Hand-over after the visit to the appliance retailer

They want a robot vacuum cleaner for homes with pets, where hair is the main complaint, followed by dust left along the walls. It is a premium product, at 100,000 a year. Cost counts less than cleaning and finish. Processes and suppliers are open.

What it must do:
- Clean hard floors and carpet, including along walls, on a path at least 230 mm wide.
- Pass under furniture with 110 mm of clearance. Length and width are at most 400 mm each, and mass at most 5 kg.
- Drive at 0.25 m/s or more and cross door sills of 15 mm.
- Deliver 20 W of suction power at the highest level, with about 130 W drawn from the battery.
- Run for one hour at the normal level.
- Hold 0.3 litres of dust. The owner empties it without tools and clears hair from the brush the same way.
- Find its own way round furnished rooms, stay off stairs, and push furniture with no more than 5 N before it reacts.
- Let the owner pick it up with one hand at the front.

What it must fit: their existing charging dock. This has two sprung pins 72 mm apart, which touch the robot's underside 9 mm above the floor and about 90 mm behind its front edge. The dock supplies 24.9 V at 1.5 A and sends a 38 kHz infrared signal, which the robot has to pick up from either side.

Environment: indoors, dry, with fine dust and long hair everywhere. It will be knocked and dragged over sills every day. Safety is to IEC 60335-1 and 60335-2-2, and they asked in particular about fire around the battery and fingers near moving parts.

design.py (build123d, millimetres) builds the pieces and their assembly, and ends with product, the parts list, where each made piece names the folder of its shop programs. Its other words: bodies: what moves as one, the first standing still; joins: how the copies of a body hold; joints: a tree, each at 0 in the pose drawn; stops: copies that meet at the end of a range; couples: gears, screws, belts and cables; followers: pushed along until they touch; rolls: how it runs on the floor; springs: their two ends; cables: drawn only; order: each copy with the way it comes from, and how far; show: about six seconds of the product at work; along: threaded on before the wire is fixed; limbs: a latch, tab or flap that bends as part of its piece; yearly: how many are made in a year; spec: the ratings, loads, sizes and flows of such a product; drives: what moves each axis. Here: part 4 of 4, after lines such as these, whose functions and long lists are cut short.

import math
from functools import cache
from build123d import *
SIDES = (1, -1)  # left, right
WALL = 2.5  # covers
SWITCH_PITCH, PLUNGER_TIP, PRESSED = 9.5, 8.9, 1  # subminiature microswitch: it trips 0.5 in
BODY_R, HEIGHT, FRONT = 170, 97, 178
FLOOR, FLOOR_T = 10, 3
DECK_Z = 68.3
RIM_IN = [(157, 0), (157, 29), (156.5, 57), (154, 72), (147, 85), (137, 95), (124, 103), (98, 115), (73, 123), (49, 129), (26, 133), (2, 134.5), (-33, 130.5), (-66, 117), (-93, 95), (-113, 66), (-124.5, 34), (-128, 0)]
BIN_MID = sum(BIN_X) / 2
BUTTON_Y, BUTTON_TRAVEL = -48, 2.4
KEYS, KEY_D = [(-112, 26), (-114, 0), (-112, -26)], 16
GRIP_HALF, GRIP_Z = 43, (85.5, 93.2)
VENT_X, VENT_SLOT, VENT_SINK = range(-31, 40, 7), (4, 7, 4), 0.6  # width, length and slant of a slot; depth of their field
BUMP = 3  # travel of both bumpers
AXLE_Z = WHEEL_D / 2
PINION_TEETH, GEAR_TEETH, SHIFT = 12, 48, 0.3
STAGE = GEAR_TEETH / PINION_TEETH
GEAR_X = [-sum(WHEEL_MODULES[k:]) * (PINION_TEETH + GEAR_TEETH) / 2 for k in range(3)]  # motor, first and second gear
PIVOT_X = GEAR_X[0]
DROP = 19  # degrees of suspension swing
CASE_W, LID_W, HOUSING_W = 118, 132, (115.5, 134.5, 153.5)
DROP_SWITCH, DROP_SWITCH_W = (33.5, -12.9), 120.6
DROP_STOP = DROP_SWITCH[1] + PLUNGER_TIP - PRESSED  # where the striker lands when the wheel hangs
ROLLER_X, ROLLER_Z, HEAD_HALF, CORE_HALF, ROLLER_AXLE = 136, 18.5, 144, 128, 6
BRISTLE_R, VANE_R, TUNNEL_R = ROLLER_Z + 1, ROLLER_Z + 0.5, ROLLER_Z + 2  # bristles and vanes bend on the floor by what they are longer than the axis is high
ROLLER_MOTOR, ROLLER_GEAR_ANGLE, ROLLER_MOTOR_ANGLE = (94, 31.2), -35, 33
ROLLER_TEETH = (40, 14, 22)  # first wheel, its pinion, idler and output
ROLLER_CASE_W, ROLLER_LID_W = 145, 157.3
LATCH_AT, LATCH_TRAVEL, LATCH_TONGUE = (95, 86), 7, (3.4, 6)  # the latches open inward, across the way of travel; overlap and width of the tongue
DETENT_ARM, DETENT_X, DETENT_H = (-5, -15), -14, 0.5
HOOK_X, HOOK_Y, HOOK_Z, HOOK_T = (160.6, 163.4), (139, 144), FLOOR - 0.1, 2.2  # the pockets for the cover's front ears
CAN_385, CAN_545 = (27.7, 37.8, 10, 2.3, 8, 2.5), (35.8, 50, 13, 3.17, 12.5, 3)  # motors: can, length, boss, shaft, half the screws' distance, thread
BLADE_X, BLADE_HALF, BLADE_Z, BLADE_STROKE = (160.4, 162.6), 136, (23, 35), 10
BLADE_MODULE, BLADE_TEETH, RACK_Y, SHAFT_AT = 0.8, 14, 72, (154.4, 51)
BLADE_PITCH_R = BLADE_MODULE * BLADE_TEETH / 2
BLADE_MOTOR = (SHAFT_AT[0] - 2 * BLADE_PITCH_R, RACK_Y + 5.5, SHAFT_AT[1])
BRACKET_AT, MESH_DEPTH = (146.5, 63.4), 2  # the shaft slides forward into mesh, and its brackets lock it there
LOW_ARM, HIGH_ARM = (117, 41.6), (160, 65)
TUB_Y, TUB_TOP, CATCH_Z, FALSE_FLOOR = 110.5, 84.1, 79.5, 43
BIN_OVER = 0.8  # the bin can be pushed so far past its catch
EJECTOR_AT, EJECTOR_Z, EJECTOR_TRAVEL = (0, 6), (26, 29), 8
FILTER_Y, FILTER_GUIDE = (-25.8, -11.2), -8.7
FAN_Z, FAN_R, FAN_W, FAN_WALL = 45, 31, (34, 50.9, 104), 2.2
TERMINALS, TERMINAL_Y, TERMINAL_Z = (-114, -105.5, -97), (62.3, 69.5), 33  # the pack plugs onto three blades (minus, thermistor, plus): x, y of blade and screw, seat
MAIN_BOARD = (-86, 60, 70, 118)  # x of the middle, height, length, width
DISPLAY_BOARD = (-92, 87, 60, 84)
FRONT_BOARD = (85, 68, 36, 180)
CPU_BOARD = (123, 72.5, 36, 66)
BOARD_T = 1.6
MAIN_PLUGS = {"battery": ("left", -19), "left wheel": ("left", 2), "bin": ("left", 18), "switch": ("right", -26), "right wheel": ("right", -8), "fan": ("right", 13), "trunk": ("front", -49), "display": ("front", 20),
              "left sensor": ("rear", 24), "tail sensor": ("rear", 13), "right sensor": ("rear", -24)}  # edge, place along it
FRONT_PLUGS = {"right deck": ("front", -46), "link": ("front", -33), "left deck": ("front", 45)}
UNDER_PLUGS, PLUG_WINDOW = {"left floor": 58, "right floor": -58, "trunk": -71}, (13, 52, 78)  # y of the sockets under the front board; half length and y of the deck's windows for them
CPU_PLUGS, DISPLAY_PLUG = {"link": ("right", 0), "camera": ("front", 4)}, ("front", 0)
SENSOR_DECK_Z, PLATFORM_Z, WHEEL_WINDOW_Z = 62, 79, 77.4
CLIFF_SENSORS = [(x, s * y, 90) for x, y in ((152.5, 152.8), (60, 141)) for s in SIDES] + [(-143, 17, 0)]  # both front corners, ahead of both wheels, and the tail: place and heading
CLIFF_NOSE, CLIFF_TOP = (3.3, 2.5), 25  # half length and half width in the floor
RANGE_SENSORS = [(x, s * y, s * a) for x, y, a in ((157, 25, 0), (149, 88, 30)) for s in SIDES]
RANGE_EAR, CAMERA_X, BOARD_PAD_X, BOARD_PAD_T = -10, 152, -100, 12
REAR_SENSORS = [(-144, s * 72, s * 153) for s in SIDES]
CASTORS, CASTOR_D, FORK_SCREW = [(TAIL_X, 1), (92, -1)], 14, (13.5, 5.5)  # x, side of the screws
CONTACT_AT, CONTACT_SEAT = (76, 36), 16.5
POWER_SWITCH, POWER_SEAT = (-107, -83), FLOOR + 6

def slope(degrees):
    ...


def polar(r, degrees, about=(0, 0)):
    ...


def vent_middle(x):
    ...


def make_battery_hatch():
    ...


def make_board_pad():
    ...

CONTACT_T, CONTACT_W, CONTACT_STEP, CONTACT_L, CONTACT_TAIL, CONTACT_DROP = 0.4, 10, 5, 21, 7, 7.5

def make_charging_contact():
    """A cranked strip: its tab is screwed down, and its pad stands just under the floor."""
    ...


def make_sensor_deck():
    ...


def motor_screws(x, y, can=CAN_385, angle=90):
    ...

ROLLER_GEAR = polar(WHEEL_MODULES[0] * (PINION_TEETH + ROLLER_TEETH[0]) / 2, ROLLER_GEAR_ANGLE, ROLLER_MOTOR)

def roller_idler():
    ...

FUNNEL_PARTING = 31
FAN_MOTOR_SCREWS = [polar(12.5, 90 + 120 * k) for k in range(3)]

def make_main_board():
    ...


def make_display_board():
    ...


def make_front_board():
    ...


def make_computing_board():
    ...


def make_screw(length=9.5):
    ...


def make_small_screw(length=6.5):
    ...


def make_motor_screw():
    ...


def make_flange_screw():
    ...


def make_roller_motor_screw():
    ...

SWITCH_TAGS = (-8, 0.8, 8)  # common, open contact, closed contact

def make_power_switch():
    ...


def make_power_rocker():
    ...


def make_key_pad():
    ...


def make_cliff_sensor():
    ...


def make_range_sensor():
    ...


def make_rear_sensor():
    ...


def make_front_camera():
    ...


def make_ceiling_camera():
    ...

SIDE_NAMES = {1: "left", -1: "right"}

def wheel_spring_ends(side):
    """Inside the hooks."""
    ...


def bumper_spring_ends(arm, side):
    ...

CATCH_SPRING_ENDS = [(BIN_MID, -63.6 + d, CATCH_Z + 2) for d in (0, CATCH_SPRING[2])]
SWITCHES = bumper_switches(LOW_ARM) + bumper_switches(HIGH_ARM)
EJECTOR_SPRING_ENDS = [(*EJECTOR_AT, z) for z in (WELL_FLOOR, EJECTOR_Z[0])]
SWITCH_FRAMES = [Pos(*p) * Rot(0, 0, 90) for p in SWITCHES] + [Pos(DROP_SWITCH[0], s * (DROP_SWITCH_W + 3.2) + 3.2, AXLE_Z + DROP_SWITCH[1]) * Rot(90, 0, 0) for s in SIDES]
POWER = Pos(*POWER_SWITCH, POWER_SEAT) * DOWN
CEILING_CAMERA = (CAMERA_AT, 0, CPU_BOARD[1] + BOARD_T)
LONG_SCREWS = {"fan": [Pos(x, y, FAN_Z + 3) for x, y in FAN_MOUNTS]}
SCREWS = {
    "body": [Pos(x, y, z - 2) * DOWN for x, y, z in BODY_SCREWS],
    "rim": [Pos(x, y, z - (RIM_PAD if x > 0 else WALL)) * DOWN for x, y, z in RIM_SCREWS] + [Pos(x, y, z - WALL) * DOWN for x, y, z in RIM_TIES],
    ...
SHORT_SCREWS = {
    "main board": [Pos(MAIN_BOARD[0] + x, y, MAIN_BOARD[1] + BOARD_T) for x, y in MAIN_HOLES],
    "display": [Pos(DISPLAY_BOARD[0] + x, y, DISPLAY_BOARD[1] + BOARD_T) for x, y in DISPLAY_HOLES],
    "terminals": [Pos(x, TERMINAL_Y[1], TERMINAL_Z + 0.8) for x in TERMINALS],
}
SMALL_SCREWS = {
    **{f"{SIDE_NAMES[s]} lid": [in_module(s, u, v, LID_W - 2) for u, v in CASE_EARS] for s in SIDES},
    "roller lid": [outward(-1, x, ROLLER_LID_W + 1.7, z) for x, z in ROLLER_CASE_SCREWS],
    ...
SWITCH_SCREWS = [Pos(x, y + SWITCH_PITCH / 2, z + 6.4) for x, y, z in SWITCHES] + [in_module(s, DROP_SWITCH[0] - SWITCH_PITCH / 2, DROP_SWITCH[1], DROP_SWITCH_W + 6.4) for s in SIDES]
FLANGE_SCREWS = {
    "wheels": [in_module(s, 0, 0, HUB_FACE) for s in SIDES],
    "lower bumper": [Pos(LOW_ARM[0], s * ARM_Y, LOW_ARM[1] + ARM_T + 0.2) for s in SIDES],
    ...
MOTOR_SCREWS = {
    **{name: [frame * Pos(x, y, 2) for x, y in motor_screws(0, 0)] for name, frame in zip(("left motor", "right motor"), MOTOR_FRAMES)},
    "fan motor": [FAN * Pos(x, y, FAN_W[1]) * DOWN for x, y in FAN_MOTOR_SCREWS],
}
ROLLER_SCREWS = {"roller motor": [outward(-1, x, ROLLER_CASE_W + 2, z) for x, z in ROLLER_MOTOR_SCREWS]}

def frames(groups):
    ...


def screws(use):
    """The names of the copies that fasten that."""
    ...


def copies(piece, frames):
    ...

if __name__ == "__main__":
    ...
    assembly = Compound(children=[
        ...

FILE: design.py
        make_battery_hatch(),  # Battery hatch-1
        *copies(make_charging_contact(), [Pos(CONTACT_AT[0], s * CONTACT_AT[1], CONTACT_SEAT) for s in SIDES]),  # Charging contact
        POWER * make_power_switch(),  # Master switch-1
        POWER * make_power_rocker(),  # Master rocker-1
        Pos(MAIN_BOARD[0], 0, MAIN_BOARD[1]) * make_main_board(),  # Main board-1
        Pos(BOARD_PAD_X, 0, MAIN_BOARD[1] + BOARD_T) * make_board_pad(),  # Board pad-1
        Pos(DISPLAY_BOARD[0], 0, DISPLAY_BOARD[1]) * make_display_board(),  # Display board-1
        *copies(make_key_pad(), [Pos(x, y, DISPLAY_BOARD[1] + BOARD_T) for x, y in KEYS]),  # Key pad
        make_sensor_deck(),  # Sensor deck-1
        Pos(FRONT_BOARD[0], 0, FRONT_BOARD[1]) * make_front_board(),  # Front board-1
        Pos(CPU_BOARD[0], 0, CPU_BOARD[1]) * make_computing_board(),  # Computing board-1
        Pos(*CEILING_CAMERA) * make_ceiling_camera(),  # Ceiling camera-1
        Pos(CAMERA_X, 0, SENSOR_DECK_Z + 7) * make_front_camera(),  # Front camera-1
        *copies(make_range_sensor(), [Pos(x, y, SENSOR_DECK_Z) * Rot(0, 0, a) for x, y, a in RANGE_SENSORS]),  # Distance sensor
        *copies(make_rear_sensor(), [Pos(x, y, DECK_Z - WALL) * Rot(0, 0, a) for x, y, a in REAR_SENSORS]),  # Small distance sensor
        *copies(make_cliff_sensor(), [Pos(x, y, 0) * Rot(0, 0, a) for x, y, a in CLIFF_SENSORS]),  # Cliff sensor
        *copies(make_screw(), frames(SCREWS)),  # Screw
        *copies(make_screw(13), frames(LONG_SCREWS)),  # Long screw
        *copies(make_screw(8), frames(SHORT_SCREWS)),  # Short screw
        *copies(make_small_screw(), frames(SMALL_SCREWS)),  # Small screw
        *copies(make_small_screw(13), SWITCH_SCREWS),  # Switch screw
        *copies(make_flange_screw(), frames(FLANGE_SCREWS)),  # Flange screw
        *copies(make_motor_screw(), frames(MOTOR_SCREWS)),  # Motor screw

        *copies(make_roller_motor_screw(), frames(ROLLER_SCREWS)),  # Roller motor screw
    ])


def made(name, material, finish, **more):
    return name, {"folder": name.lower().replace(" ", "_"), "material": material, "finish": finish, **more}


def bought(name, what, finish=None, material=None, grams=None, **more):
    return name, {"bought": what, **({"finish": finish, "material": material, "grams": grams} if finish else {}), **more}


def tapped(places, depth, d=2.5, pitch=0.45):
    return [{"male": False, "d": d, "pitch": pitch, "from": [x, y, 0], "to": [x, y, depth]} for x, y in places]


def named(piece, *numbers):
    return [f"{piece}-{k}" for k in numbers]


def put(names, way=(0, 0, 1), travel=70, **more):
    return {"put": [names] if isinstance(names, str) else names, "from": list(way), "travel": travel, **more}


def hinge(name, on, at, axis=(0, 1, 0), **more):
    return {"name": name, "type": "hinge", "on": on, "moves": name, "at": list(at), "axis": list(axis), **more}


def slide(name, at, axis, stroke, on="frame", **more):
    return {"name": name, "type": "slide", "on": on, "moves": name, "at": list(at), "axis": list(axis), "range": list(stroke), **more}


def meshing(follows, drive, ratio, a, b):
    return {"follows": follows, "drive": drive, "ratio": ratio, "between": [a, b]}


BLACK, GLOSS, WHITE, GREY, RED, SMOKE = "#17181a plastic", "#08080a plastic", "white plastic", "dark grey plastic", "#d8261e plastic", "#0c0c10 plastic"
ACETAL = "acetal (POM)"
WHEEL_MOTOR = "brushed DC motor 385, 24 V, 9000 rpm, with knurled shaft and magnetic disc encoder"
ROLLER_MOTOR_NAME = "brushed DC motor 545, 24 V 20 W, 8000 rpm, with knurled shaft"
BLADE_MOTOR_NAME = "gear motor 12 x 10 with closed gearbox, 12 V, 100 rpm"
FAN_MOTOR_NAME = "brushless DC motor 44 x 51, 21.6 V 80 W, 36000 rpm, with driver, two ball bearings and knurled shaft"
SWITCH_NAME = "bumper microswitch with pin plunger, 0.5 N, 30 V 0.1 A"
ROCKER_NAME = "rectangular rocker switch 21 x 15, cut-out 19.2 x 13, 1-pole, 10 A"
PIECES = dict([
    made("Chassis", "ABS V0", BLACK), made("Upper casing", "ABS V0", BLACK), made("Nose cover", "ABS", GLOSS), made("Rear window", "PC", SMOKE),
    made("Rim", "ABS", "#b9b6c0 paint"), made("Top panel", "PC", GLOSS), made("Grip pocket", "ABS", GLOSS), made("Window bead", "ABS", "chrome"),
    made("Camera window", "acrylic", "clear"), made("Band", "ABS", GREY), made("Fan cover", "ABS", "chrome"), made("Camera bezel", "ABS", "grey plastic"), made("Bin button", "ABS", GREY),
    made("Bin catch", ACETAL, WHITE), made("Catch spring", "spring steel", "steel"), made("Shoulder post", "PC", "#0c0c10 clear"), made("Front window", "PC", SMOKE),
    made("Upper bumper", "PC", GLOSS), made("Lower bumper", "ABS", BLACK), made("Bumper spring", "spring steel", "steel"), made("Corner pad", "TPE", "grey plastic"),
    made("Support fork", "ABS", BLACK), made("Support roller", ACETAL, BLACK),
    *[made(f"{side} {piece}", material, BLACK) for side in ("Left", "Right") for piece, material in (("gear case", "PA6-GF30"), ("wheel housing", "ABS"), ("wheel arch", "ABS"))],
    made("Gear lid", "PA6-GF30", BLACK), made("Motor pinion", ACETAL, WHITE), made("Roller pinion", ACETAL, WHITE), made("First gear", "PA6", WHITE), made("Second gear", ACETAL, WHITE), made("Output gear", "PA6", WHITE),
    made("Wheel hub", "ABS", GREY), made("Tyre", "rubber NR", "black rubber"), made("Wheel spring", "spring steel", "steel"),
    made("Roller core", "ABS", GREY), made("Roller axle", "stainless steel 303", "steel"), made("Roller vane", "TPE", RED), made("Roller cap", ACETAL, WHITE), made("Bearing block", "ABS", RED),
    made("Roller gear case", "PA6-GF30", BLACK), made("Roller gear lid", "PA6-GF30", BLACK), made("Roller gear", "PA6", WHITE), made("Roller idler", ACETAL, WHITE), made("Drive socket", "PA6", WHITE),
    made("Roller cover", "ABS", GREY), made("Rear seal", "rubber EPDM", "black rubber"), made("Hair cutter", "stainless steel 420", "steel"), made("Cover latch", ACETAL, "yellow plastic"),
    made("Blade carrier", "ABS", WHITE), made("Blade lip", "rubber EPDM", "red rubber"), made("Cross shaft", "stainless steel 303", "steel"), made("Blade pinion", ACETAL, WHITE),
    made("Shaft bracket", ACETAL, WHITE), made("Motor clamp", ACETAL, WHITE),
    made("Funnel", "ABS", BLACK), made("Inlet gasket", "foam", "black foam"), made("Bin tub", "PC", "clear"), made("Bin lid", "PC", "clear"), made("Cyclone", "PC", "clear"),
    made("Lid gasket", "foam", "black foam"), made("Bin ejector", ACETAL, WHITE), made("Ejector spring", "spring steel", "steel"),
    made("Cyclone core", "PC", RED), made("Filter frame", "ABS", GREY), made("Filter foam", "foam", "red foam"), made("Fine filter", "felt", "white felt"), made("Fan gasket", "foam", "black foam"),
    made("Fan shroud", "ABS", GREY), made("Fan housing", "PC-ABS V0", "grey plastic"), made("Impeller", "PA6-GF30", BLACK),
    made("Battery pad", "foam", "black foam"), made("Battery hatch", "ABS V0", BLACK), made("Board pad", "foam", "black foam"), made("Charging contact", "phosphor bronze", "nickel"), made("Sensor deck", "ABS", BLACK),
    *[made(f"{name} board", "FR4", "green") for name in ("Main", "Display", "Front", "Computing")],
    bought("Wheel motor", WHEEL_MOTOR, "zinc steel", "steel", 88, threads=tapped(motor_screws(0, 0), -4)), bought("Wheel motor shaft", WHEEL_MOTOR, "steel", "steel", 0.5),
    bought("Roller motor", ROLLER_MOTOR_NAME, "zinc steel", "steel", 175, threads=tapped(motor_screws(0, 0, CAN_545), -4, 3, 0.5)), bought("Roller motor shaft", ROLLER_MOTOR_NAME, "steel", "steel", 0.9),
    bought("Blade motor", BLADE_MOTOR_NAME, "zinc steel", "steel", 9.3), bought("Blade motor shaft", BLADE_MOTOR_NAME, "steel", "steel", 0.7),
    bought("Fan motor", FAN_MOTOR_NAME, "zinc steel", "steel", 340, threads=tapped(FAN_MOTOR_SCREWS, 4)), bought("Fan shaft", FAN_MOTOR_NAME, "steel", "steel", 2),
    bought("Fan mount", "rubber grommet 3 x 9, groove 6 x 1.8, with steel spacer sleeve", "black rubber", "rubber", 0.4),
    bought("Microswitch", SWITCH_NAME, "black plastic", "pbt", 1.6), bought("Switch plunger", SWITCH_NAME, "red plastic", "pbt", 0.02),
    bought("Master switch", ROCKER_NAME, "black plastic", "pa66", 3), bought("Master rocker", ROCKER_NAME, "black plastic", "pa66", 1),
    bought("Battery", "lithium-ion battery pack 21.6 V 4 Ah, 6S2P 18650, with protection, balancing, thermistor and blade receptacles", "#2a4fa0 plastic", "plastic", 650),
    bought("Battery terminal", "angled quick-connect tab 6.3 x 0.8 with screw hole, tinned, 15 A", "nickel", "brass", 0.8), bought("Key pad", "conductive foam pad 8 x 5.5, self-adhesive", "grey foam", "foam", 0.05),
    bought("Bristle strip", "nylon brush strip 256 x 11 in ten tufts, on a dovetail back", "black plastic", "nylon", 5), bought("Corner tuft", "angled nylon bristle tuft in a barbed 2.4 mm ferrule", "black plastic", "nylon", 0.05),
    bought("Ceiling camera", "wide-angle camera module 14 x 14, 3.3 V", "black plastic", "plastic", 3), bought("Front camera", "camera module with lens and bracket, 3.3 V", "black plastic", "plastic", 4),
    bought("Distance sensor", "infrared distance sensor 26 x 12, 5 V", "black plastic", "plastic", 4), bought("Small distance sensor", "infrared distance sensor 12 x 6, 5 V", "black plastic", "plastic", 1.5),
    bought("Cliff sensor", "snap-in infrared cliff sensor module 11 x 7, 5 V", "black plastic", "plastic", 1.5), bought("Infrared receiver", "infrared receiver 38 kHz with cone lens, 5 V", "black plastic", "plastic", 0.6),
    bought("Hall sensor", "Hall sensor module, 5 V", "green plastic", "plastic", 0.5), bought("Magnet", "MAGNET 4x2"),
    *[bought(f"{use} bearing {part}", f"BEARING {size}") for use, size in (("Gear", 6800), ("Wheel", 688), ("Roller", 686), ("Hub", 6801), ("Stub", 684)) for part in ("outer", "inner")],
    bought("Pin", "ISO2338 3x16"), bought("Grooved pin", "grooved pin 3 x 16, ISO 8741", "steel", "steel", 0.9), bought("Short pin", "ISO2338 3x14"), bought("Wave washer", "light wave spring washer 6.4 x 12, strip 0.15, free height 1.2, 6 N at 0.5", "steel", "spring steel", 0.1),
    bought("Screw", "TAPPING 2.9x9.5"), bought("Long screw", "TAPPING 2.9x13"), bought("Short screw", "TAPPING 2.9x8"), bought("Small screw", "TAPPING 2.2x6.5"), bought("Switch screw", "TAPPING 2.2x13"),
    bought("Flange screw", "washer-head thread-forming screw 2.9 x 6.5", "zinc steel", "steel", 0.8, threads=[{"male": True, "d": 2.9, "pitch": -1.3, "from": [0, 0, 0], "to": [0, 0, -6.5]}]),
    bought("Motor screw", "ISO7045 M2.5x5"), bought("Roller motor screw", "ISO7045 M3x5"),
])

BODIES, JOINTS, JOINS, COUPLES, STOPS, FOLLOWERS, SPRINGS, DRIVES, MODULE_STEPS = {"frame": []}, [], [], [], [], [], [], [], []
for k, side in enumerate(SIDES, 1):
    name = SIDE_NAMES[side]
    case, housing, arch = (f"{name.title()} {piece}-1" for piece in ("gear case", "wheel housing", "wheel arch"))
    lid, motor, shaft, pinion, first, second, output, hub, tyre, spring = (f"{piece}-{k}" for piece in ("Gear lid", "Wheel motor", "Wheel motor shaft", "Motor pinion", "First gear", "Second gear", "Output gear", "Wheel hub", "Tyre", "Wheel spring"))
    pins, (outers, inners) = named("Pin", 2 * k - 1, 2 * k), ([f"{use} bearing {part}-{k}" for use in ("Gear", "Wheel")] for part in ("outer", "inner"))
    switch, plunger, switch_screw = (f"{piece}-{len(SWITCHES) + k}" for piece in ("Microswitch", "Switch plunger", "Switch screw"))
    arm, wheel, rotor, out, inward = f"{name} suspension", f"{name} wheel", f"{name} rotor", (0, side, 0), (0, -side, 0)
    axis_at = lambda x: (x, side * LID_W, AXLE_Z)
    BODIES |= {arm: [case, lid, motor, *pins, *outers, *screws(f"{name} lid"), *screws(f"{name} motor")], wheel: [output, hub, tyre, *inners, screws("wheels")[k - 1]], f"{name} second gear": [second], f"{name} first gear": [first], rotor: [shaft, pinion], f"{name} drop switch": [plunger]}
    JOINTS += [hinge(arm, "frame", axis_at(PIVOT_X), range=[0, DROP], holds_by="load", lifted=True), hinge(wheel, arm, axis_at(0)), hinge(f"{name} second gear", arm, axis_at(GEAR_X[2])), hinge(f"{name} first gear", arm, axis_at(GEAR_X[1])), hinge(rotor, arm, axis_at(PIVOT_X)),
               slide(f"{name} drop switch", (DROP_SWITCH[0] - 2.5, side * (DROP_SWITCH_W + 3.2), AXLE_Z + DROP_STOP), (0, 0, -1), (0, PRESSED))]
    JOINS += [[pinion, shaft, "press"], [tyre, hub, "press"], *[[p, case, "press"] for p in pins], *[[b, lid, "press"] for b in outers], *[[b, output, "press"] for b in inners]]
    COUPLES += [meshing(f"{name} second gear", wheel, -STAGE, second, output), meshing(f"{name} first gear", f"{name} second gear", -STAGE, first, second), meshing(rotor, f"{name} first gear", -STAGE, pinion, first)]
    STOPS += [{"joint": arm, "at": at, "between": [case, housing]} for at in (0, DROP)]
    FOLLOWERS += [{"joint": f"{name} drop switch", "between": [plunger, case], "toward": -1}]
    SPRINGS += [{"copy": spring, "from": [arm, wheel_spring_ends(side)[0]], "to": ["frame", wheel_spring_ends(side)[1]]}]
    DRIVES += [{"joint": wheel, "by": [motor, shaft], "rated": 0.38, "peak": 0.7, "speed": 480, "brake": False}]  # 8 mN m x 64 x 0.75; the driver limits the peak; 0.32 m/s
    MODULE_STEPS += [
        {"group": f"{name} lid", "steps": [put(lid), put([outers[0], inners[0]], inward, 20), put([outers[1], inners[1]], out, 20)]},
        {"group": f"{name} tyre", "steps": [put(hub), put(tyre, inward, 30)]},
        {"group": arm, "steps": [put(case), put(pins, out, 30), put([motor, shaft], inward, 30), put(screws(f"{name} motor"), out, 30), put(pinion, out, 30), put(first, out, 30), put(output, out, 30), put(second, out, 30), put(f"@{name} lid", out, 30), put(screws(f"{name} lid"), out, 30)]},
        {"group": f"{name} module", "steps": [put(housing), put([switch, plunger], out, 30), put(switch_screw, out, 30), put(f"@{arm}", out, 70), put(spring, out, 30), put(f"@{name} tyre", out, 30), put(screws("wheels")[k - 1], out, 20), put(arch, out, 40), put(screws(f"{name} arch"), out, 30)]},
    ]

ROLLER_AT = (ROLLER_X, 0, ROLLER_Z)
BODIES |= {
    "roller": ["Roller core-1", "Roller axle-1", *named("Roller vane", 1, 2, 3), *named("Bristle strip", 1, 2, 3), *named("Roller cap", 1, 2), *named("Roller bearing inner", 1, 2), "Drive socket-1", "Hub bearing inner-1", "Stub bearing outer-1"],
    "roller idler": ["Roller idler-1"], "roller gear": ["Roller gear-1"], "roller rotor": ["Roller motor shaft-1", "Roller pinion-1"],
    "blade": ["Blade carrier-1", "Blade lip-1", "Magnet-1"], "cross shaft": ["Cross shaft-1", *named("Blade pinion", 1, 2)], "blade rotor": ["Blade motor shaft-1", "Blade pinion-3"],
    "fan": ["Impeller-1", "Fan shaft-1"], "lower bumper": ["Lower bumper-1"], "upper bumper": ["Upper bumper-1", "Front window-1"],
    "button": ["Bin button-1"], "catch": ["Bin catch-1"], "ejector": ["Bin ejector-1"],
    "bin": ["Bin tub-1", "Bin lid-1", "Lid gasket-1", "Cyclone-1", "Cyclone core-1", "Filter frame-1", "Filter foam-1", "Fine filter-1", "Fan gasket-2", "Magnet-2", *screws("cyclone")],
    "tail roller": ["Support roller-1"], "front roller": ["Support roller-2"], "master switch": ["Master rocker-1"],
    **{f"{SIDE_NAMES[s]} latch": [f"Cover latch-{k}", f"Wave washer-{k}", screws("latches")[k - 1]] for k, s in enumerate(SIDES, 1)},
    **{f"bumper switch {k}": [f"Switch plunger-{k}"] for k in range(1, len(SWITCHES) + 1)},
}
JOINTS += [
    hinge("roller", "frame", ROLLER_AT), *[hinge(name, "frame", (x, -ROLLER_CASE_W - 8, z)) for name, (x, z) in (("roller idler", roller_idler()), ("roller gear", ROLLER_GEAR), ("roller rotor", ROLLER_MOTOR))],
    slide("blade", (BLADE_X[1], 0, BLADE_Z[1]), (0, 0, -1), (0, BLADE_STROKE)), hinge("cross shaft", "frame", (SHAFT_AT[0], 0, SHAFT_AT[1])), hinge("blade rotor", "frame", BLADE_MOTOR),
    hinge("fan", "frame", (BIN_MID, -FAN_W[1], FAN_Z)),
    slide("lower bumper", (LOW_ARM[0], 0, LOW_ARM[1]), (-1, 0, 0), (0, BUMP)), slide("upper bumper", (HIGH_ARM[0], 0, HIGH_ARM[1]), (-1, 0, 0), (0, BUMP)),
    slide("button", (BIN_MID, BUTTON_Y, 92), (0, 0, -1), (0, BUTTON_TRAVEL), holds_by="hand"), slide("catch", (BIN_MID, BUTTON_Y, CATCH_Z + 2), (0, -1, 0), (0, BUTTON_TRAVEL)),
    slide("bin", (BIN_MID, 40, 50), (0, 0, 1), (-BIN_OVER, 90), after={"button": BUTTON_TRAVEL}, comes_out=True, holds_by="hand"), slide("ejector", (*EJECTOR_AT, EJECTOR_Z[0]), (0, 0, 1), (-BIN_OVER, EJECTOR_TRAVEL)),
    *[hinge(name, "frame", (x, 0, CASTOR_D / 2)) for name, (x, _) in zip(("tail roller", "front roller"), CASTORS)],
    hinge("master switch", "frame", (*POWER_SWITCH, POWER_SEAT - 1), range=[-20, 0], holds_by=["Master rocker-1", "Master switch-1"]),
    *[slide(f"{SIDE_NAMES[s]} latch", (LATCH_AT[0], s * LATCH_AT[1], FLOOR), (0, -s, 0), (0, LATCH_TRAVEL), holds_by=[f"Cover latch-{k}", "Chassis-1"]) for k, s in enumerate(SIDES, 1)],
    *[slide(f"bumper switch {k}", (x - 8, y - 2.5, z + 3.2), (-1, 0, 0), (0, PRESSED)) for k, (x, y, z) in enumerate(SWITCHES, 1)],
]
JOINS += [
    *[[a, b, "glue"] for a, b in (("Rear window-1", "Upper casing-1"), ("Grip pocket-1", "Top panel-1"), ("Window bead-1", "Top panel-1"), ("Camera window-1", "Top panel-1"), ("Camera bezel-1", "Top panel-1"), ("Shoulder post-1", "Nose cover-1"), ("Shoulder post-2", "Nose cover-1"),
                                   ("Inlet gasket-1", "Funnel-1"), ("Fan gasket-1", "Fan shroud-1"), ("Fan gasket-2", "Filter frame-1"), ("Lid gasket-1", "Bin lid-1"), ("Battery pad-1", "Chassis-1"), ("Board pad-1", "Main board-1"), ("Blade lip-1", "Blade carrier-1"),
                                   ("Magnet-1", "Blade carrier-1"), ("Magnet-2", "Bin tub-1"), ("Rear seal-1", "Roller cover-1"), ("Infrared receiver-1", "Shoulder post-1"), ("Infrared receiver-2", "Shoulder post-2"))],
    *[[pad, "Display board-1", "glue"] for pad in named("Key pad", 1, 2, 3)], ["Hair cutter-1", "Roller cover-1", "stake"], ["Bin lid-1", "Bin tub-1", "snap"],
    ["Front window-1", "Upper bumper-1", "weld"],
    ["Ceiling camera-1", "Computing board-1", "solder"], *[[a, "Chassis-1", "snap"] for a in ("Master switch-1", *named("Corner pad", 1, 2), *named("Cliff sensor", 1, 2, 3, 4, 5))],
    # What is pressed has a knurl, a groove or a flat for its torque, or is also shut in along its axis.
    *[[a, b, "press"] for a, b in (("Roller pinion-1", "Roller motor shaft-1"), ("Blade pinion-1", "Cross shaft-1"), ("Blade pinion-2", "Cross shaft-1"), ("Blade pinion-3", "Blade motor shaft-1"), ("Impeller-1", "Fan shaft-1"),
                                    ("Roller axle-1", "Roller cap-1"), ("Roller axle-1", "Roller cap-2"), ("Filter foam-1", "Filter frame-1"), ("Fine filter-1", "Filter frame-1"),
                                    ("Hub bearing outer-1", "Roller gear case-1"), ("Hub bearing inner-1", "Drive socket-1"), ("Stub bearing outer-1", "Drive socket-1"), ("Stub bearing inner-1", "Roller gear lid-1"))],
    *[[f"{a}-{k}", f"{b}-{k if b not in ('Roller core', 'Roller gear case') else 1}", "press"] for k in (1, 2) for a, b in (("Roller cap", "Roller core"), ("Roller bearing inner", "Roller cap"), ("Roller bearing outer", "Bearing block"), ("Short pin", "Roller gear case"))],
    *[[f"{a}-{k}", f"{b}-{k}", how] for k in (1, 2) for a, b, how in (("Grooved pin", "Support fork", "press"), ("Corner tuft", "Corner pad", "snap"))],
]
COUPLES += [
    meshing("roller idler", "roller", -1, "Roller idler-1", "Drive socket-1"), meshing("roller gear", "roller idler", -ROLLER_TEETH[2] / ROLLER_TEETH[1], "Roller gear-1", "Roller idler-1"), meshing("roller rotor", "roller gear", -ROLLER_TEETH[0] / PINION_TEETH, "Roller pinion-1", "Roller gear-1"),
    meshing("cross shaft", "blade", math.degrees(1 / BLADE_PITCH_R), "Blade pinion-1", "Blade carrier-1"), meshing("blade rotor", "cross shaft", -1, "Blade pinion-3", "Blade pinion-1"),
]
STOPS += [
    {"joint": "blade", "at": 0, "between": ["Blade carrier-1", "Shaft bracket-1"]}, {"joint": "blade", "at": BLADE_STROKE, "between": ["Blade carrier-1", "Chassis-1"]},
    *[{"joint": joint, "at": at, "between": pair} for joint, pair in (("lower bumper", ["Lower bumper-1", "Chassis-1"]), ("upper bumper", ["Front window-1", "Sensor deck-1"])) for at in (0, BUMP)],
    {"joint": "button", "at": 0, "between": ["Bin button-1", "Band-1"]}, {"joint": "button", "at": BUTTON_TRAVEL, "between": ["Bin button-1", "Upper casing-1"]}, {"joint": "bin", "at": -BIN_OVER, "between": ["Bin tub-1", "Chassis-1"]},
    {"joint": "ejector", "at": EJECTOR_TRAVEL, "between": ["Bin ejector-1", *screws("ejector")]},
    *[{"joint": f"{SIDE_NAMES[s]} latch", "at": at, "between": [f"Cover latch-{k}", "Chassis-1"]} for k, s in enumerate(SIDES, 1) for at in (0, LATCH_TRAVEL)],
]
FOLLOWERS += [{"joint": "catch", "between": ["Bin catch-1", "Bin button-1"], "toward": -1}, {"joint": "ejector", "between": ["Bin ejector-1", "Bin tub-1"], "toward": 1}]
LIMBS = [{"name": f"{SIDE_NAMES[s]} detent", "of": f"Cover latch-{k}", "box": [[DETENT_ARM[1] - 1, -2, -2], [DETENT_ARM[0], 2, 1]], "at": [LATCH_AT[0] + DETENT_ARM[0], s * LATCH_AT[1], FLOOR - 0.7], "axis": [0, -1, 0], "range": [0, 5]} for k, s in enumerate(SIDES, 1)]
FOLLOWERS += [{"joint": limb["name"], "between": [limb["of"], "Chassis-1"], "toward": -1} for limb in LIMBS]
FOLLOWERS += [{"joint": f"bumper switch {k}", "between": [f"Switch plunger-{k}", "Lower bumper-1" if k < 3 else "Front window-1"], "toward": 1} for k in range(1, len(SWITCHES) + 1)]
SPRINGS += [{"copy": "Catch spring-1", "from": ["frame", CATCH_SPRING_ENDS[0]], "to": ["catch", CATCH_SPRING_ENDS[1]]}, {"copy": "Ejector spring-1", "from": ["frame", EJECTOR_SPRING_ENDS[0]], "to": ["ejector", EJECTOR_SPRING_ENDS[1]]}]
SPRINGS += [{"copy": f"Bumper spring-{k}", "from": ["frame", bumper_spring_ends(arm, s)[0]], "to": [body, bumper_spring_ends(arm, s)[1]]} for k, (arm, body, s) in enumerate([(a, b, s) for a, b in ((LOW_ARM, "lower bumper"), (HIGH_ARM, "upper bumper")) for s in SIDES], 1)]
DRIVES += [
    {"joint": "roller", "by": ["Roller motor-1", "Roller motor shaft-1"], "rated": 0.09, "peak": 0.15, "speed": 7800, "brake": False},  # 22 mN m x 5.2 x 0.85; 1300 rpm
    {"joint": "blade", "by": ["Blade motor-1", "Blade motor shaft-1"], "rated": 5, "peak": 20, "speed": 45, "brake": False},
    {"joint": "fan", "by": ["Fan motor-1", "Fan shaft-1"], "rated": 0.018, "peak": 0.03, "speed": 216000, "brake": False},
]

UNDER, FORE, AFT, LEFT, RIGHT = (0, 0, -1), (1, 0, 0), (-1, 0, 0), (0, 1, 0), (0, -1, 0)
ORDER = [
    *MODULE_STEPS,
    *[{"group": f"support {k}", "steps": [put(f"Support fork-{k}"), put(f"Support roller-{k}", travel=30), put(f"Grooved pin-{k}", LEFT, 30)]} for k in (1, 2)],
    {"group": "drive socket", "steps": [put("Drive socket-1"), put(["Stub bearing outer-1", "Stub bearing inner-1"], RIGHT, 20)]},
    {"group": "roller drive", "steps": [
        put("Roller gear case-1"), put(named("Short pin", 1, 2), RIGHT, 30), put(["Hub bearing outer-1", "Hub bearing inner-1"], LEFT, 30), put(["Roller motor-1", "Roller motor shaft-1"], LEFT, 30), put(screws("roller motor"), RIGHT, 30),
        *[put(piece, RIGHT, 30) for piece in ("Roller pinion-1", "Roller gear-1", "Roller idler-1", "@drive socket", "Roller gear lid-1", screws("roller lid"))]]},
    *[{"group": f"corner {k}", "steps": [put(f"Corner pad-{k}"), put(f"Corner tuft-{k}", UNDER, 20)]} for k in (1, 2)],
    {"group": "catch", "steps": [put("Bin catch-1"), put("Catch spring-1", RIGHT, 20)]},
    {"group": "fan", "steps": [put("Fan housing-1"), put(["Fan motor-1", "Fan shaft-1"], RIGHT, 80), *[put(piece, LEFT, 30) for piece in (screws("fan motor"), "Impeller-1", "Fan shroud-1", screws("shroud"), "Fan gasket-1")], put(named("Fan mount", 1, 2), RIGHT, 40)]},
    {"group": "funnel", "steps": [put("Funnel-1"), put("Inlet gasket-1", AFT, 20)]},
    {"group": "blade", "steps": [put("Blade carrier-1"), put("Magnet-1", AFT, 20), put("Blade lip-1", FORE, 20)]},
    {"group": "cross shaft", "steps": [put("Cross shaft-1"), put("Blade pinion-1", LEFT, 20), put("Blade pinion-2", RIGHT, 20)]},
    {"group": "blade motor", "steps": [put(["Blade motor-1", "Blade motor shaft-1"]), put("Blade pinion-3", RIGHT, 20)]},
    *[{"group": f"roller end {k}", "steps": [put(f"Roller cap-{k}"), put([f"Roller bearing outer-{k}", f"Roller bearing inner-{k}"], way, 30), put(f"Bearing block-{k}", way, 30)]} for k, way in ((1, LEFT), (2, RIGHT))],
    {"group": "roller", "steps": [put("Roller core-1"), put(named("Roller vane", 1, 2, 3), LEFT, 270), put(named("Bristle strip", 1, 2, 3), LEFT, 270), put("@roller end 1", LEFT, 30), put("Roller axle-1", RIGHT, 270), put("@roller end 2", RIGHT, 30)]},
    {"group": "roller cover", "steps": [put("Roller cover-1"), put("Hair cutter-1", travel=20), put("Rear seal-1", UNDER, 20)]},
    {"group": "filter", "steps": [put("Filter frame-1"), put("Fine filter-1", LEFT, 30), put("Filter foam-1", LEFT, 30), put("Fan gasket-2", RIGHT, 20)]},
    {"group": "cyclone", "steps": [put("Cyclone-1"), put("Cyclone core-1"), put(screws("cyclone"))]},
    {"group": "bin lid", "steps": [put("Bin lid-1"), put("Lid gasket-1", UNDER, 20)]},
    {"group": "bin", "steps": [put("Bin tub-1"), put("Magnet-2", AFT, 20), put("@cyclone"), put("@filter", travel=90), put("@bin lid", travel=30)]},
    {"group": "upper bumper", "steps": [put("Front window-1"), put("Upper bumper-1")]},
    {"group": "sensor deck", "steps": [
        put("Sensor deck-1"), *[put([f"Microswitch-{k}", f"Switch plunger-{k}"]) for k in (3, 4, 5)], put(named("Switch screw", 3, 4, 5)), put(named("Distance sensor", 1, 2, 3, 4)), put("@upper bumper"), put(named("Bumper spring", 3, 4)), put(screws("upper bumper")),
        {"put": ["Front camera-1"], "path": [[-0.01, 0, 0], [0, 0, 40]]}, put(screws("front sensors")), put(["Front board-1", "Computing board-1"]), put(screws("front boards")), put("Ceiling camera-1")]},
    *[{"group": f"post {k}", "steps": [put(f"Shoulder post-{k}"), put(f"Infrared receiver-{k}", UNDER, 30)]} for k in (1, 2)],
    {"group": "top panel", "steps": [put("Top panel-1"), put("Grip pocket-1", FORE, 30), put("Camera bezel-1", UNDER, 20), put("Camera window-1", travel=20), put("Window bead-1", travel=20)]},
    {"group": "nose", "steps": [put("Nose cover-1"), put("@post 1"), put("@post 2"), put("@sensor deck", FORE, 130), put(screws("deck"), UNDER)]},
    {"group": "covers", "steps": [
        put("Upper casing-1"), put("Rear window-1", UNDER, 30), put(named("Small distance sensor", 1, 2), UNDER, 30), put(screws("rear sensors"), UNDER), put("Display board-1"), put(screws("display")), put(named("Key pad", 1, 2, 3)),
        put("@catch"), put("Bin button-1"), put("Band-1"), put("Fan cover-1"), put(screws("band"), UNDER),
        put("@nose", travel=90), put("@top panel"), put(screws("panel"), UNDER), put("Rim-1"), put(screws("rim"), UNDER)]},
    put("Chassis-1"), put(["Master switch-1", "Master rocker-1"], UNDER, 40), put("@support 1", UNDER, 30), put("@support 2", UNDER, 30), put(screws("forks"), UNDER), put("@corner 1", UNDER, 20), put("@corner 2", UNDER, 20),
    put(named("Cliff sensor", 1, 2, 3, 4, 5)), put(named("Charging contact", 1, 2)), put(screws("contacts")), put(named("Hall sensor", 1, 2)), put(screws("hall")),
    put(named("Battery terminal", 1, 2, 3)), put(screws("terminals")), put("Ejector spring-1"), put("Bin ejector-1"), put(screws("ejector")),
    put("@blade"), put("@funnel"), put(screws("funnel")), put("@roller drive"), put(screws("roller drive")),
    *[put([f"Microswitch-{k}", f"Switch plunger-{k}"]) for k in (1, 2)], put(named("Switch screw", 1, 2)), put("Lower bumper-1"), put(named("Bumper spring", 1, 2)), put(screws("lower bumper")),
    {"put": ["@cross shaft"], "path": [[-MESH_DEPTH, 0, 0], [0, 0, 40]]}, put(named("Shaft bracket", 1, 2)), put(screws("brackets")), {"put": ["@blade motor"], "path": [[-MESH_DEPTH, 0, 0], [0, 0, 40]]}, put("Motor clamp-1"), put(screws("clamp")),
    put("@roller", UNDER, 50), {"put": ["@roller cover"], "turn": {"at": [HOOK_X[0], 0, FLOOR], "axis": [0, 1, 0], "angle": -15}, "path": [[-3.9, 0, -1], [0, 0, -30]]}, put(named("Cover latch", 1, 2), UNDER, 20), put(named("Wave washer", 1, 2)), put(screws("latches")),
    put("@fan", travel=90), put(screws("fan")), *[step for name in SIDE_NAMES.values() for step in (put(f"@{name} module", travel=90), put(screws(f"{name} feet")))],
    put("Main board-1"), put(screws("main board")), put("Board pad-1"),
    # The covers are held 100 mm up while six plugs go into their sockets: the trunk, both floor harnesses, the display and both rear sensors. Each lead has a loop for it.
    put("@covers", travel=100), put(screws("body"), UNDER),
    put("Battery pad-1", UNDER), put("Battery-1", UNDER), put("Battery hatch-1", UNDER, 20), put(screws("hatch"), UNDER), put("@bin", travel=100, aside={"Bin catch-1": [0, -BUTTON_TRAVEL, 0]}),
]

# Cables
BEND, TWIN_BEND = 3.4, 6  # least radius of a single and of a twin lead, in core diameters
LOOP_Z, LOOP_W, LOOP_TURN, PIN_H = 50.5, 37, 12, 1.5  # the service loops under the deck: height, width and y of their turn; where a lead ends in an upright socket
FLOOR_CONTACTS, FLOOR_PITCH = {1: 9, -1: 8}, 2  # of the left and the right socket under the front board


def socket(board, plug, run, shift=0, height=2.4, depth=0):
    """The last corner of a lead, and its end, depth inside the mouth of its plug on a board's edge."""
    (x, z, length, width), (edge, along) = board, plug
    out = Vector({"front": FORE, "rear": AFT, "left": LEFT, "right": RIGHT}[edge])
    mouth = Vector(x + out.X * length / 2 + abs(out.Y) * (along + shift), out.Y * width / 2 + abs(out.X) * (along + shift), z + BOARD_T + height)
    return mouth + out * run, mouth - out * depth


def course(radius, corners):
    """Points and directions: straight from corner to corner, with round bends."""
    corners = [Vector(c) for c in corners]
    ways = [(b - a).normalized() for a, b in zip(corners, corners[1:])]
    points = [(corners[0], ways[0])]
    for corner, before, after in zip(corners[1:], ways, ways[1:]):
        if before.get_angle(after) > 1:
            tangent = radius * slope(before.get_angle(after) / 2)
            points += [(corner - before * tangent, before), (corner + after * tangent, after)]
    return [p for p, following in zip(points, points[1:] + [(corners[-1], None)]) if (following[0] - p[0]).length > 0.5] + [(corners[-1], ways[-1])]


def core(d, colour, points, start="frame"):
    return {"d": d, "finish": f"{colour} plastic", "through": [["frame" if k else start, [round(v, 2) for v in at], [round(v, 3) for v in way]] for k, (at, way) in enumerate(points)]}


def lead(d, colour, *corners):
    return core(d, colour, course(BEND * d, corners))


def twin(d, *corners, start="frame", tags=()):
    """Feed and return side by side; signal cores run with them"""
    points = course(TWIN_BEND * d, corners)
    sides = [points[-1][1].cross(Vector(0, 0, 1) if abs(points[-1][1].Z) < 0.9 else Vector(1, 0, 0)).normalized()]
    for (_, way), (_, following) in zip(points[-2::-1], points[::-1]):
        sides.insert(0, sides[0] - (way + following) * (sides[0].dot(way) / (1 + way.dot(following))))
    cores = [[(at + side * s * d / 2, way) for (at, way), side in zip(points, sides)] for s in SIDES]
    for run, tag in zip(cores, tags):  # the two part, each to a tag of its own
        at, way = run[0]
        run[:1] = course(BEND * d, [*tag, at - way * 3, at])
    return [core(d, colour, run, start) for run, colour in zip(cores, ("red", "black"))]


def switch_tags(k, face=1):
    """The joints on the common and the open contact of the k-th microswitch, each with a corner clear of its case."""
    return [[(SWITCH_FRAMES[k - 1] * Pos(x, -6.8, 3.2 + face * out)).position for out in (1.6, 5.2)] for x in SWITCH_TAGS[:2]]


def bumper_leads(k, plug, *shifts):
    """From a switch of the upper bumper to its ground and its signal contact, under the sensors' leads."""
    return [lead(0.7, shade, *tag, tag[1] - (10, 0, 0.7), *socket(FRONT_BOARD, FRONT_PLUGS[plug], 6, shift, 1.1)) for tag, shade, shift in zip(switch_tags(k), ("black", "red"), shifts)]


def drop_switch_way(side):
    """Up inside the wheel's housing, over the spring's post, and in through the hole by the pivot."""
    return [(x, side * w, z) for x, w, z in ((31, 131, 38), (31, 131, 60), (24, 131, 69.2), (-72, 131, 69.2), (-71.5, 123, 61), (-71.5, 111, 61))]


def floor_way(side, contact, *corners):
    """From a part on the chassis round a service loop under the deck, and up to one contact of a socket under the front board."""
    pin_x = FLOOR_PITCH * ((FLOOR_CONTACTS[side] + 1) / 2 - contact)
    x, y = FRONT_BOARD[0] + pin_x, side * UNDER_PLUGS["left floor"]
    far, turn = FRONT_BOARD[0] + LOOP_W - pin_x, side * (LOOP_TURN + pin_x)
    return [*corners, (far, y + side * 4, LOOP_Z), (far, turn, LOOP_Z), (x, turn, LOOP_Z), (x, y, LOOP_Z), (x, y, FRONT_BOARD[1] - PIN_H)]


def floor_harness(side, colour):
    """Two cliff sensors, a switch of the lower bumper and a charging contact."""
    at = lambda *corners: [(x, side * y, z) for x, y, z in corners]
    (corner_x, corner_y, _), (wheel_x, wheel_y, _) = CLIFF_SENSORS[0], CLIFF_SENSORS[2]
    tail, y, z = CONTACT_AT[0] - CONTACT_TAIL, CONTACT_AT[1], CONTACT_SEAT + CONTACT_T / 2
    return [*twin(0.7, *floor_way(side, 5, *at((corner_x, corner_y, CLIFF_TOP), (corner_x, corner_y, 39), (corner_x, 122, 39), (138, 113, 46), (120, 104, 48)))),
            *twin(0.7, *floor_way(side, 6, *at((wheel_x, wheel_y, CLIFF_TOP), (wheel_x, wheel_y, 52), (84, 138, 52), (122, 92, 52)))),
            *[lead(0.7, shade, *floor_way(side, contact, *tag, *at((110 + contact, 68 + contact, 47.5)))) for tag, contact, shade in zip(switch_tags(1 + SIDES.index(side)), (4, 7), ("black", "red"))],
            lead(1.5, colour, *floor_way(side, FLOOR_CONTACTS[side], *at((tail, y, z), (tail - 5.5, y, z), (66, 67, 26), (100, 80, 30), (118, 78, 45))))]


# Rails. Battery, 21.6 V, 6.5 A at most: through a 10 A fuse and the master switch, which cuts every drive, to the main board, and through a 3.15 A fuse and two pairs of the trunk's contacts to the front board.
# 5 V, 3 A, from a step-down converter on each of the two; 3.3 V, 0.8 A, from a regulator on each and on the display board; 3.3 V, 2 A, from a converter on the computing board.
# The dock's 24.9 V, 1.5 A comes in by the two contacts and the trunk, and reaches the pack through a shunt, the charge switch, a diode, the master switch and the fuse.
# Drives. Wheels: a DRV8871 each on the main board, limited to 0.64 A. Fan: its own driver, 3.7 A, held off while the bin is out.
# Roller: a DRV8870 on the front board, limited to 1.38 A, whose current the controller reads. Blade: a DRV8871 there, limited to 0.3 A, at half duty.
# Inputs. Main board: encoders, wheel-drop switches, rear distance and cliff sensors, the bin's Hall sensor, the pack's thermistor, dock voltage and current, keys.
# Front board: cliff and distance sensors, the blade's Hall sensor, bumper switches, infrared receivers. Computing board: both cameras.
CABLES = [
    *[lead(1.7, colour, (x, TERMINAL_Y[1] + 4, TERMINAL_Z + 0.4), (x, 80, TERMINAL_Z + 0.4), *socket(MAIN_BOARD, MAIN_PLUGS["battery"], 19, shift, 4.4, 10)) for x, colour, shift in zip(TERMINALS, ("black", "yellow", "red"), (-4, 0, 4))],  # battery
    *[lead(1.7, "red", (x, POWER_SWITCH[1], POWER_SEAT + 20), (x, POWER_SWITCH[1], POWER_SEAT + 24), *socket(MAIN_BOARD, MAIN_PLUGS["switch"], 6, shift, 4.4, 10)) for x, shift in ((POWER_SWITCH[0], -2), (POWER_SWITCH[0] + 7, 2))],  # master switch
    *[lead(1.7, colour, (s - 4, -100.7, 55), (s - 4, -107.5, 55 + s), (-34, -107.5, 60 + s), (-34, -59.5, 60 + s), (-43, -59.5, 60 + s), (-56, -69 - s, 63), *socket(MAIN_BOARD, MAIN_PLUGS["fan"], 10 + s, -4 - 2 * s, 4.4, 10)) for s, colour in zip(SIDES, ("red", "black"))],  # fan: supply, speed command and tacho
    *[lead(1.7, colour, *socket(MAIN_BOARD, MAIN_PLUGS["trunk"], 22 - s, -3 - s)[::-1], (-28 - s, -111, 50 - s), (49, -111, 52 - s), (49, UNDER_PLUGS["trunk"], 53 - s), *[(FRONT_BOARD[0] + 3 + s, UNDER_PLUGS["trunk"], z) for z in (LOOP_Z - s, FRONT_BOARD[1] - PIN_H)])
      for s, colour in zip(SIDES, ("red", "black"))],  # trunk, round the fan's tail: supply and ground; its other cores run with them
    *twin(0.8, (-62, 0, 84.6), (-57, 0, 84.6), *[(x, y, 73.5) for x, y in ((-57, 0), (-57, -30), (-85, -30), (-85, 20), (-56, 20))], (-56, 20, MAIN_BOARD[1] + BOARD_T + PIN_H)),  # display
    *[lead(1.3, colour, *floor_way(-1, contact, (x, -90, z), (x, -84, z), (109 - s, -76, 47))) for s, contact, colour in zip(SIDES, (2, 1), ("red", "black")) for x, z in [polar(-s * CAN_545[0] / 3, ROLLER_MOTOR_ANGLE, ROLLER_MOTOR)]],  # roller motor
    *[lead(0.9, colour, *floor_way(1, contact, (BLADE_MOTOR[0] + s * 4, 104.5, 51), (BLADE_MOTOR[0] + s * 4, 109 + s, 51), (115 - s, 109 + s, 51))) for s, contact, colour in zip(SIDES, (1, 2), ("red", "black"))],  # blade motor
    *twin(0.7, *floor_way(1, 8, (148, 3.6, 42.6), (144, 3.6, 42.6), (138, 12, 47), (138, 62, 48))),  # the blade's Hall sensor
    *floor_harness(1, "red"), *floor_harness(-1, "black"),
    *twin(0.7, (-54.5, 68, 18.6), (-68, 67, 18.6), *socket(MAIN_BOARD, MAIN_PLUGS["bin"], 7)),  # the bin's Hall sensor
    *twin(0.7, (*CLIFF_SENSORS[-1][:2], CLIFF_TOP), (*CLIFF_SENSORS[-1][:2], 35), *socket(MAIN_BOARD, MAIN_PLUGS["tail sensor"], 6)),  # tail cliff sensor
    *[wire for x, y, _ in REAR_SENSORS for s in [math.copysign(1, y)] for wire in twin(0.7, (x, y, 59.8), (x, y, 52), (-128.5, s * 88, 35), (-128.5, s * 24, 35), *socket(MAIN_BOARD, MAIN_PLUGS[f"{SIDE_NAMES[s]} sensor"], 7))],  # rear distance sensors
    lead(0.7, "red", *switch_tags(5)[1], (123, -20, 70.4), (119, -37, 70.4), *socket(FRONT_BOARD, FRONT_PLUGS["right deck"], 8, 6, 1.1)),  # middle bumper switch
    lead(0.7, "black", *switch_tags(5)[0], (131, -16, 70.4), (131, -50, 70.4), *[at + (0.4, 0.6, 0) for at in switch_tags(4)[0][::-1]]),  # its ground, looped to the right switch's
    *twin(0.7, *socket(FRONT_BOARD, FRONT_PLUGS["link"], 3, height=1.5)[::-1], (111, -38, 71.3), *socket(CPU_BOARD, CPU_PLUGS["link"], 5, height=1.5)),  # front board to computing board
    *twin(0.7, (155, 2, 77), (154, 2, 77), *socket(CPU_BOARD, CPU_PLUGS["camera"], 1, height=1.5)),  # front camera
    *twin(1.3, (-75, 74.4, 38), (-86, 74.4, 38), *socket(MAIN_BOARD, MAIN_PLUGS["left wheel"], 8, 6), start="left suspension"),  # left wheel motor and encoder
    *twin(0.7, *drop_switch_way(1), *socket(MAIN_BOARD, MAIN_PLUGS["left wheel"], 41, -6), tags=switch_tags(6, -1)),  # left wheel-drop switch
    *bumper_leads(3, "left deck", -3, 5),  # left switch of the upper bumper
    *twin(0.7, (151, 33, 72), (150, 33, 72), *socket(FRONT_BOARD, FRONT_PLUGS["left deck"], 1, -1)),  # left inner distance sensor
    *twin(0.7, (147.8, 78.1, 72), (133, 77, 72), *socket(FRONT_BOARD, FRONT_PLUGS["left deck"], 8, 1)),  # left outer distance sensor
    *twin(0.7, (103, 142.5, 62.5), (103, 142.5, 56.5), (108, 71, 75), *socket(FRONT_BOARD, FRONT_PLUGS["left deck"], 4.5, 3)),  # left infrared receiver
    *twin(1.3, (-75, -74.4, 38), (-81, -74.4, 38), *socket(MAIN_BOARD, MAIN_PLUGS["right wheel"], 6, -6), start="right suspension"),  # right wheel motor and encoder
    *twin(0.7, *drop_switch_way(-1), *socket(MAIN_BOARD, MAIN_PLUGS["right wheel"], 17, 6), tags=switch_tags(7)),  # right wheel-drop switch
    *bumper_leads(4, "right deck", -4, 4),  # right switch of the upper bumper
    *twin(0.7, (151, -33, 72), (149, -33, 72), *socket(FRONT_BOARD, FRONT_PLUGS["right deck"], 7, 0)),  # right inner distance sensor
    *twin(0.7, (147.8, -78.1, 72), (133, -77, 72), *socket(FRONT_BOARD, FRONT_PLUGS["right deck"], 2, -2)),  # right outer distance sensor
    *twin(0.7, (103, -142.5, 62.5), (103, -142.5, 56.5), (109, -72, 75), *socket(FRONT_BOARD, FRONT_PLUGS["right deck"], 4.5, 2, 3.6)),  # right infrared receiver
]

product = {
    "name": "Robot vacuum cleaner", "yearly": 100000, "pieces": PIECES, "bodies": BODIES, "joins": JOINS, "joints": JOINTS, "stops": STOPS, "couples": COUPLES, "followers": FOLLOWERS, "limbs": LIMBS, "springs": SPRINGS, "drives": DRIVES,
    "rolls": {"along": [1, 0, 0], "wheels": [["left wheel", "Tyre-1"], ["right wheel", "Tyre-2"], ["tail roller", "Support roller-1"], ["front roller", "Support roller-2"]]},
    "cables": CABLES, "order": ORDER,
    "show": [
        {"move": {"roll": 300, "roller": 2160, "fan": 5400}, "seconds": 2, "steady": True}, {"move": {"lower bumper": BUMP, "upper bumper": BUMP, "blade": BLADE_STROKE, "roller": 2880, "fan": 7200}, "seconds": 0.8},
        {"move": {"roll": 150, "lower bumper": 0, "upper bumper": 0, "roller": 4320, "fan": 10800}, "seconds": 1.2}, {"move": {"blade": 0, "button": BUTTON_TRAVEL}, "seconds": 0.6}, {"move": {"bin": 80}, "seconds": 1}, {"move": {"bin": 0}, "seconds": 0.8}, {"move": {"button": 0}, "seconds": 0.3},
    ],
    # with its harness and the parts on its boards; an hour is the run at the normal suction level.
    "spec": {"size": [BODY_R + FRONT, 2 * BODY_R, HEIGHT], "grams": 4300, "volts": 21.6, "watts": 130, "run_hours": 1, "flows": [
        {"of": "air", "in": [ROLLER_X - TUNNEL_R - 2, 0, FUNNEL_PARTING], "out": [BIN_MID + 15, FILTER_Y[1] + 5, 30], "bore": 8},  # brush head to filter
        {"of": "air", "in": [BIN_MID, FILTER_Y[0] - 2, FAN_Z], "out": [VENT_X[5], -vent_middle(VENT_X[5]), 91], "bore": 2}],  # filter, through the fan, to the louvres
        "loads": [{"on": "Rim-1", "newtons": 42, "way": [0, 0, 1], "at": [RIM_IN[0][0] + 2, 0, GRIP_Z[1]]}]},  # lifted by its grip
}
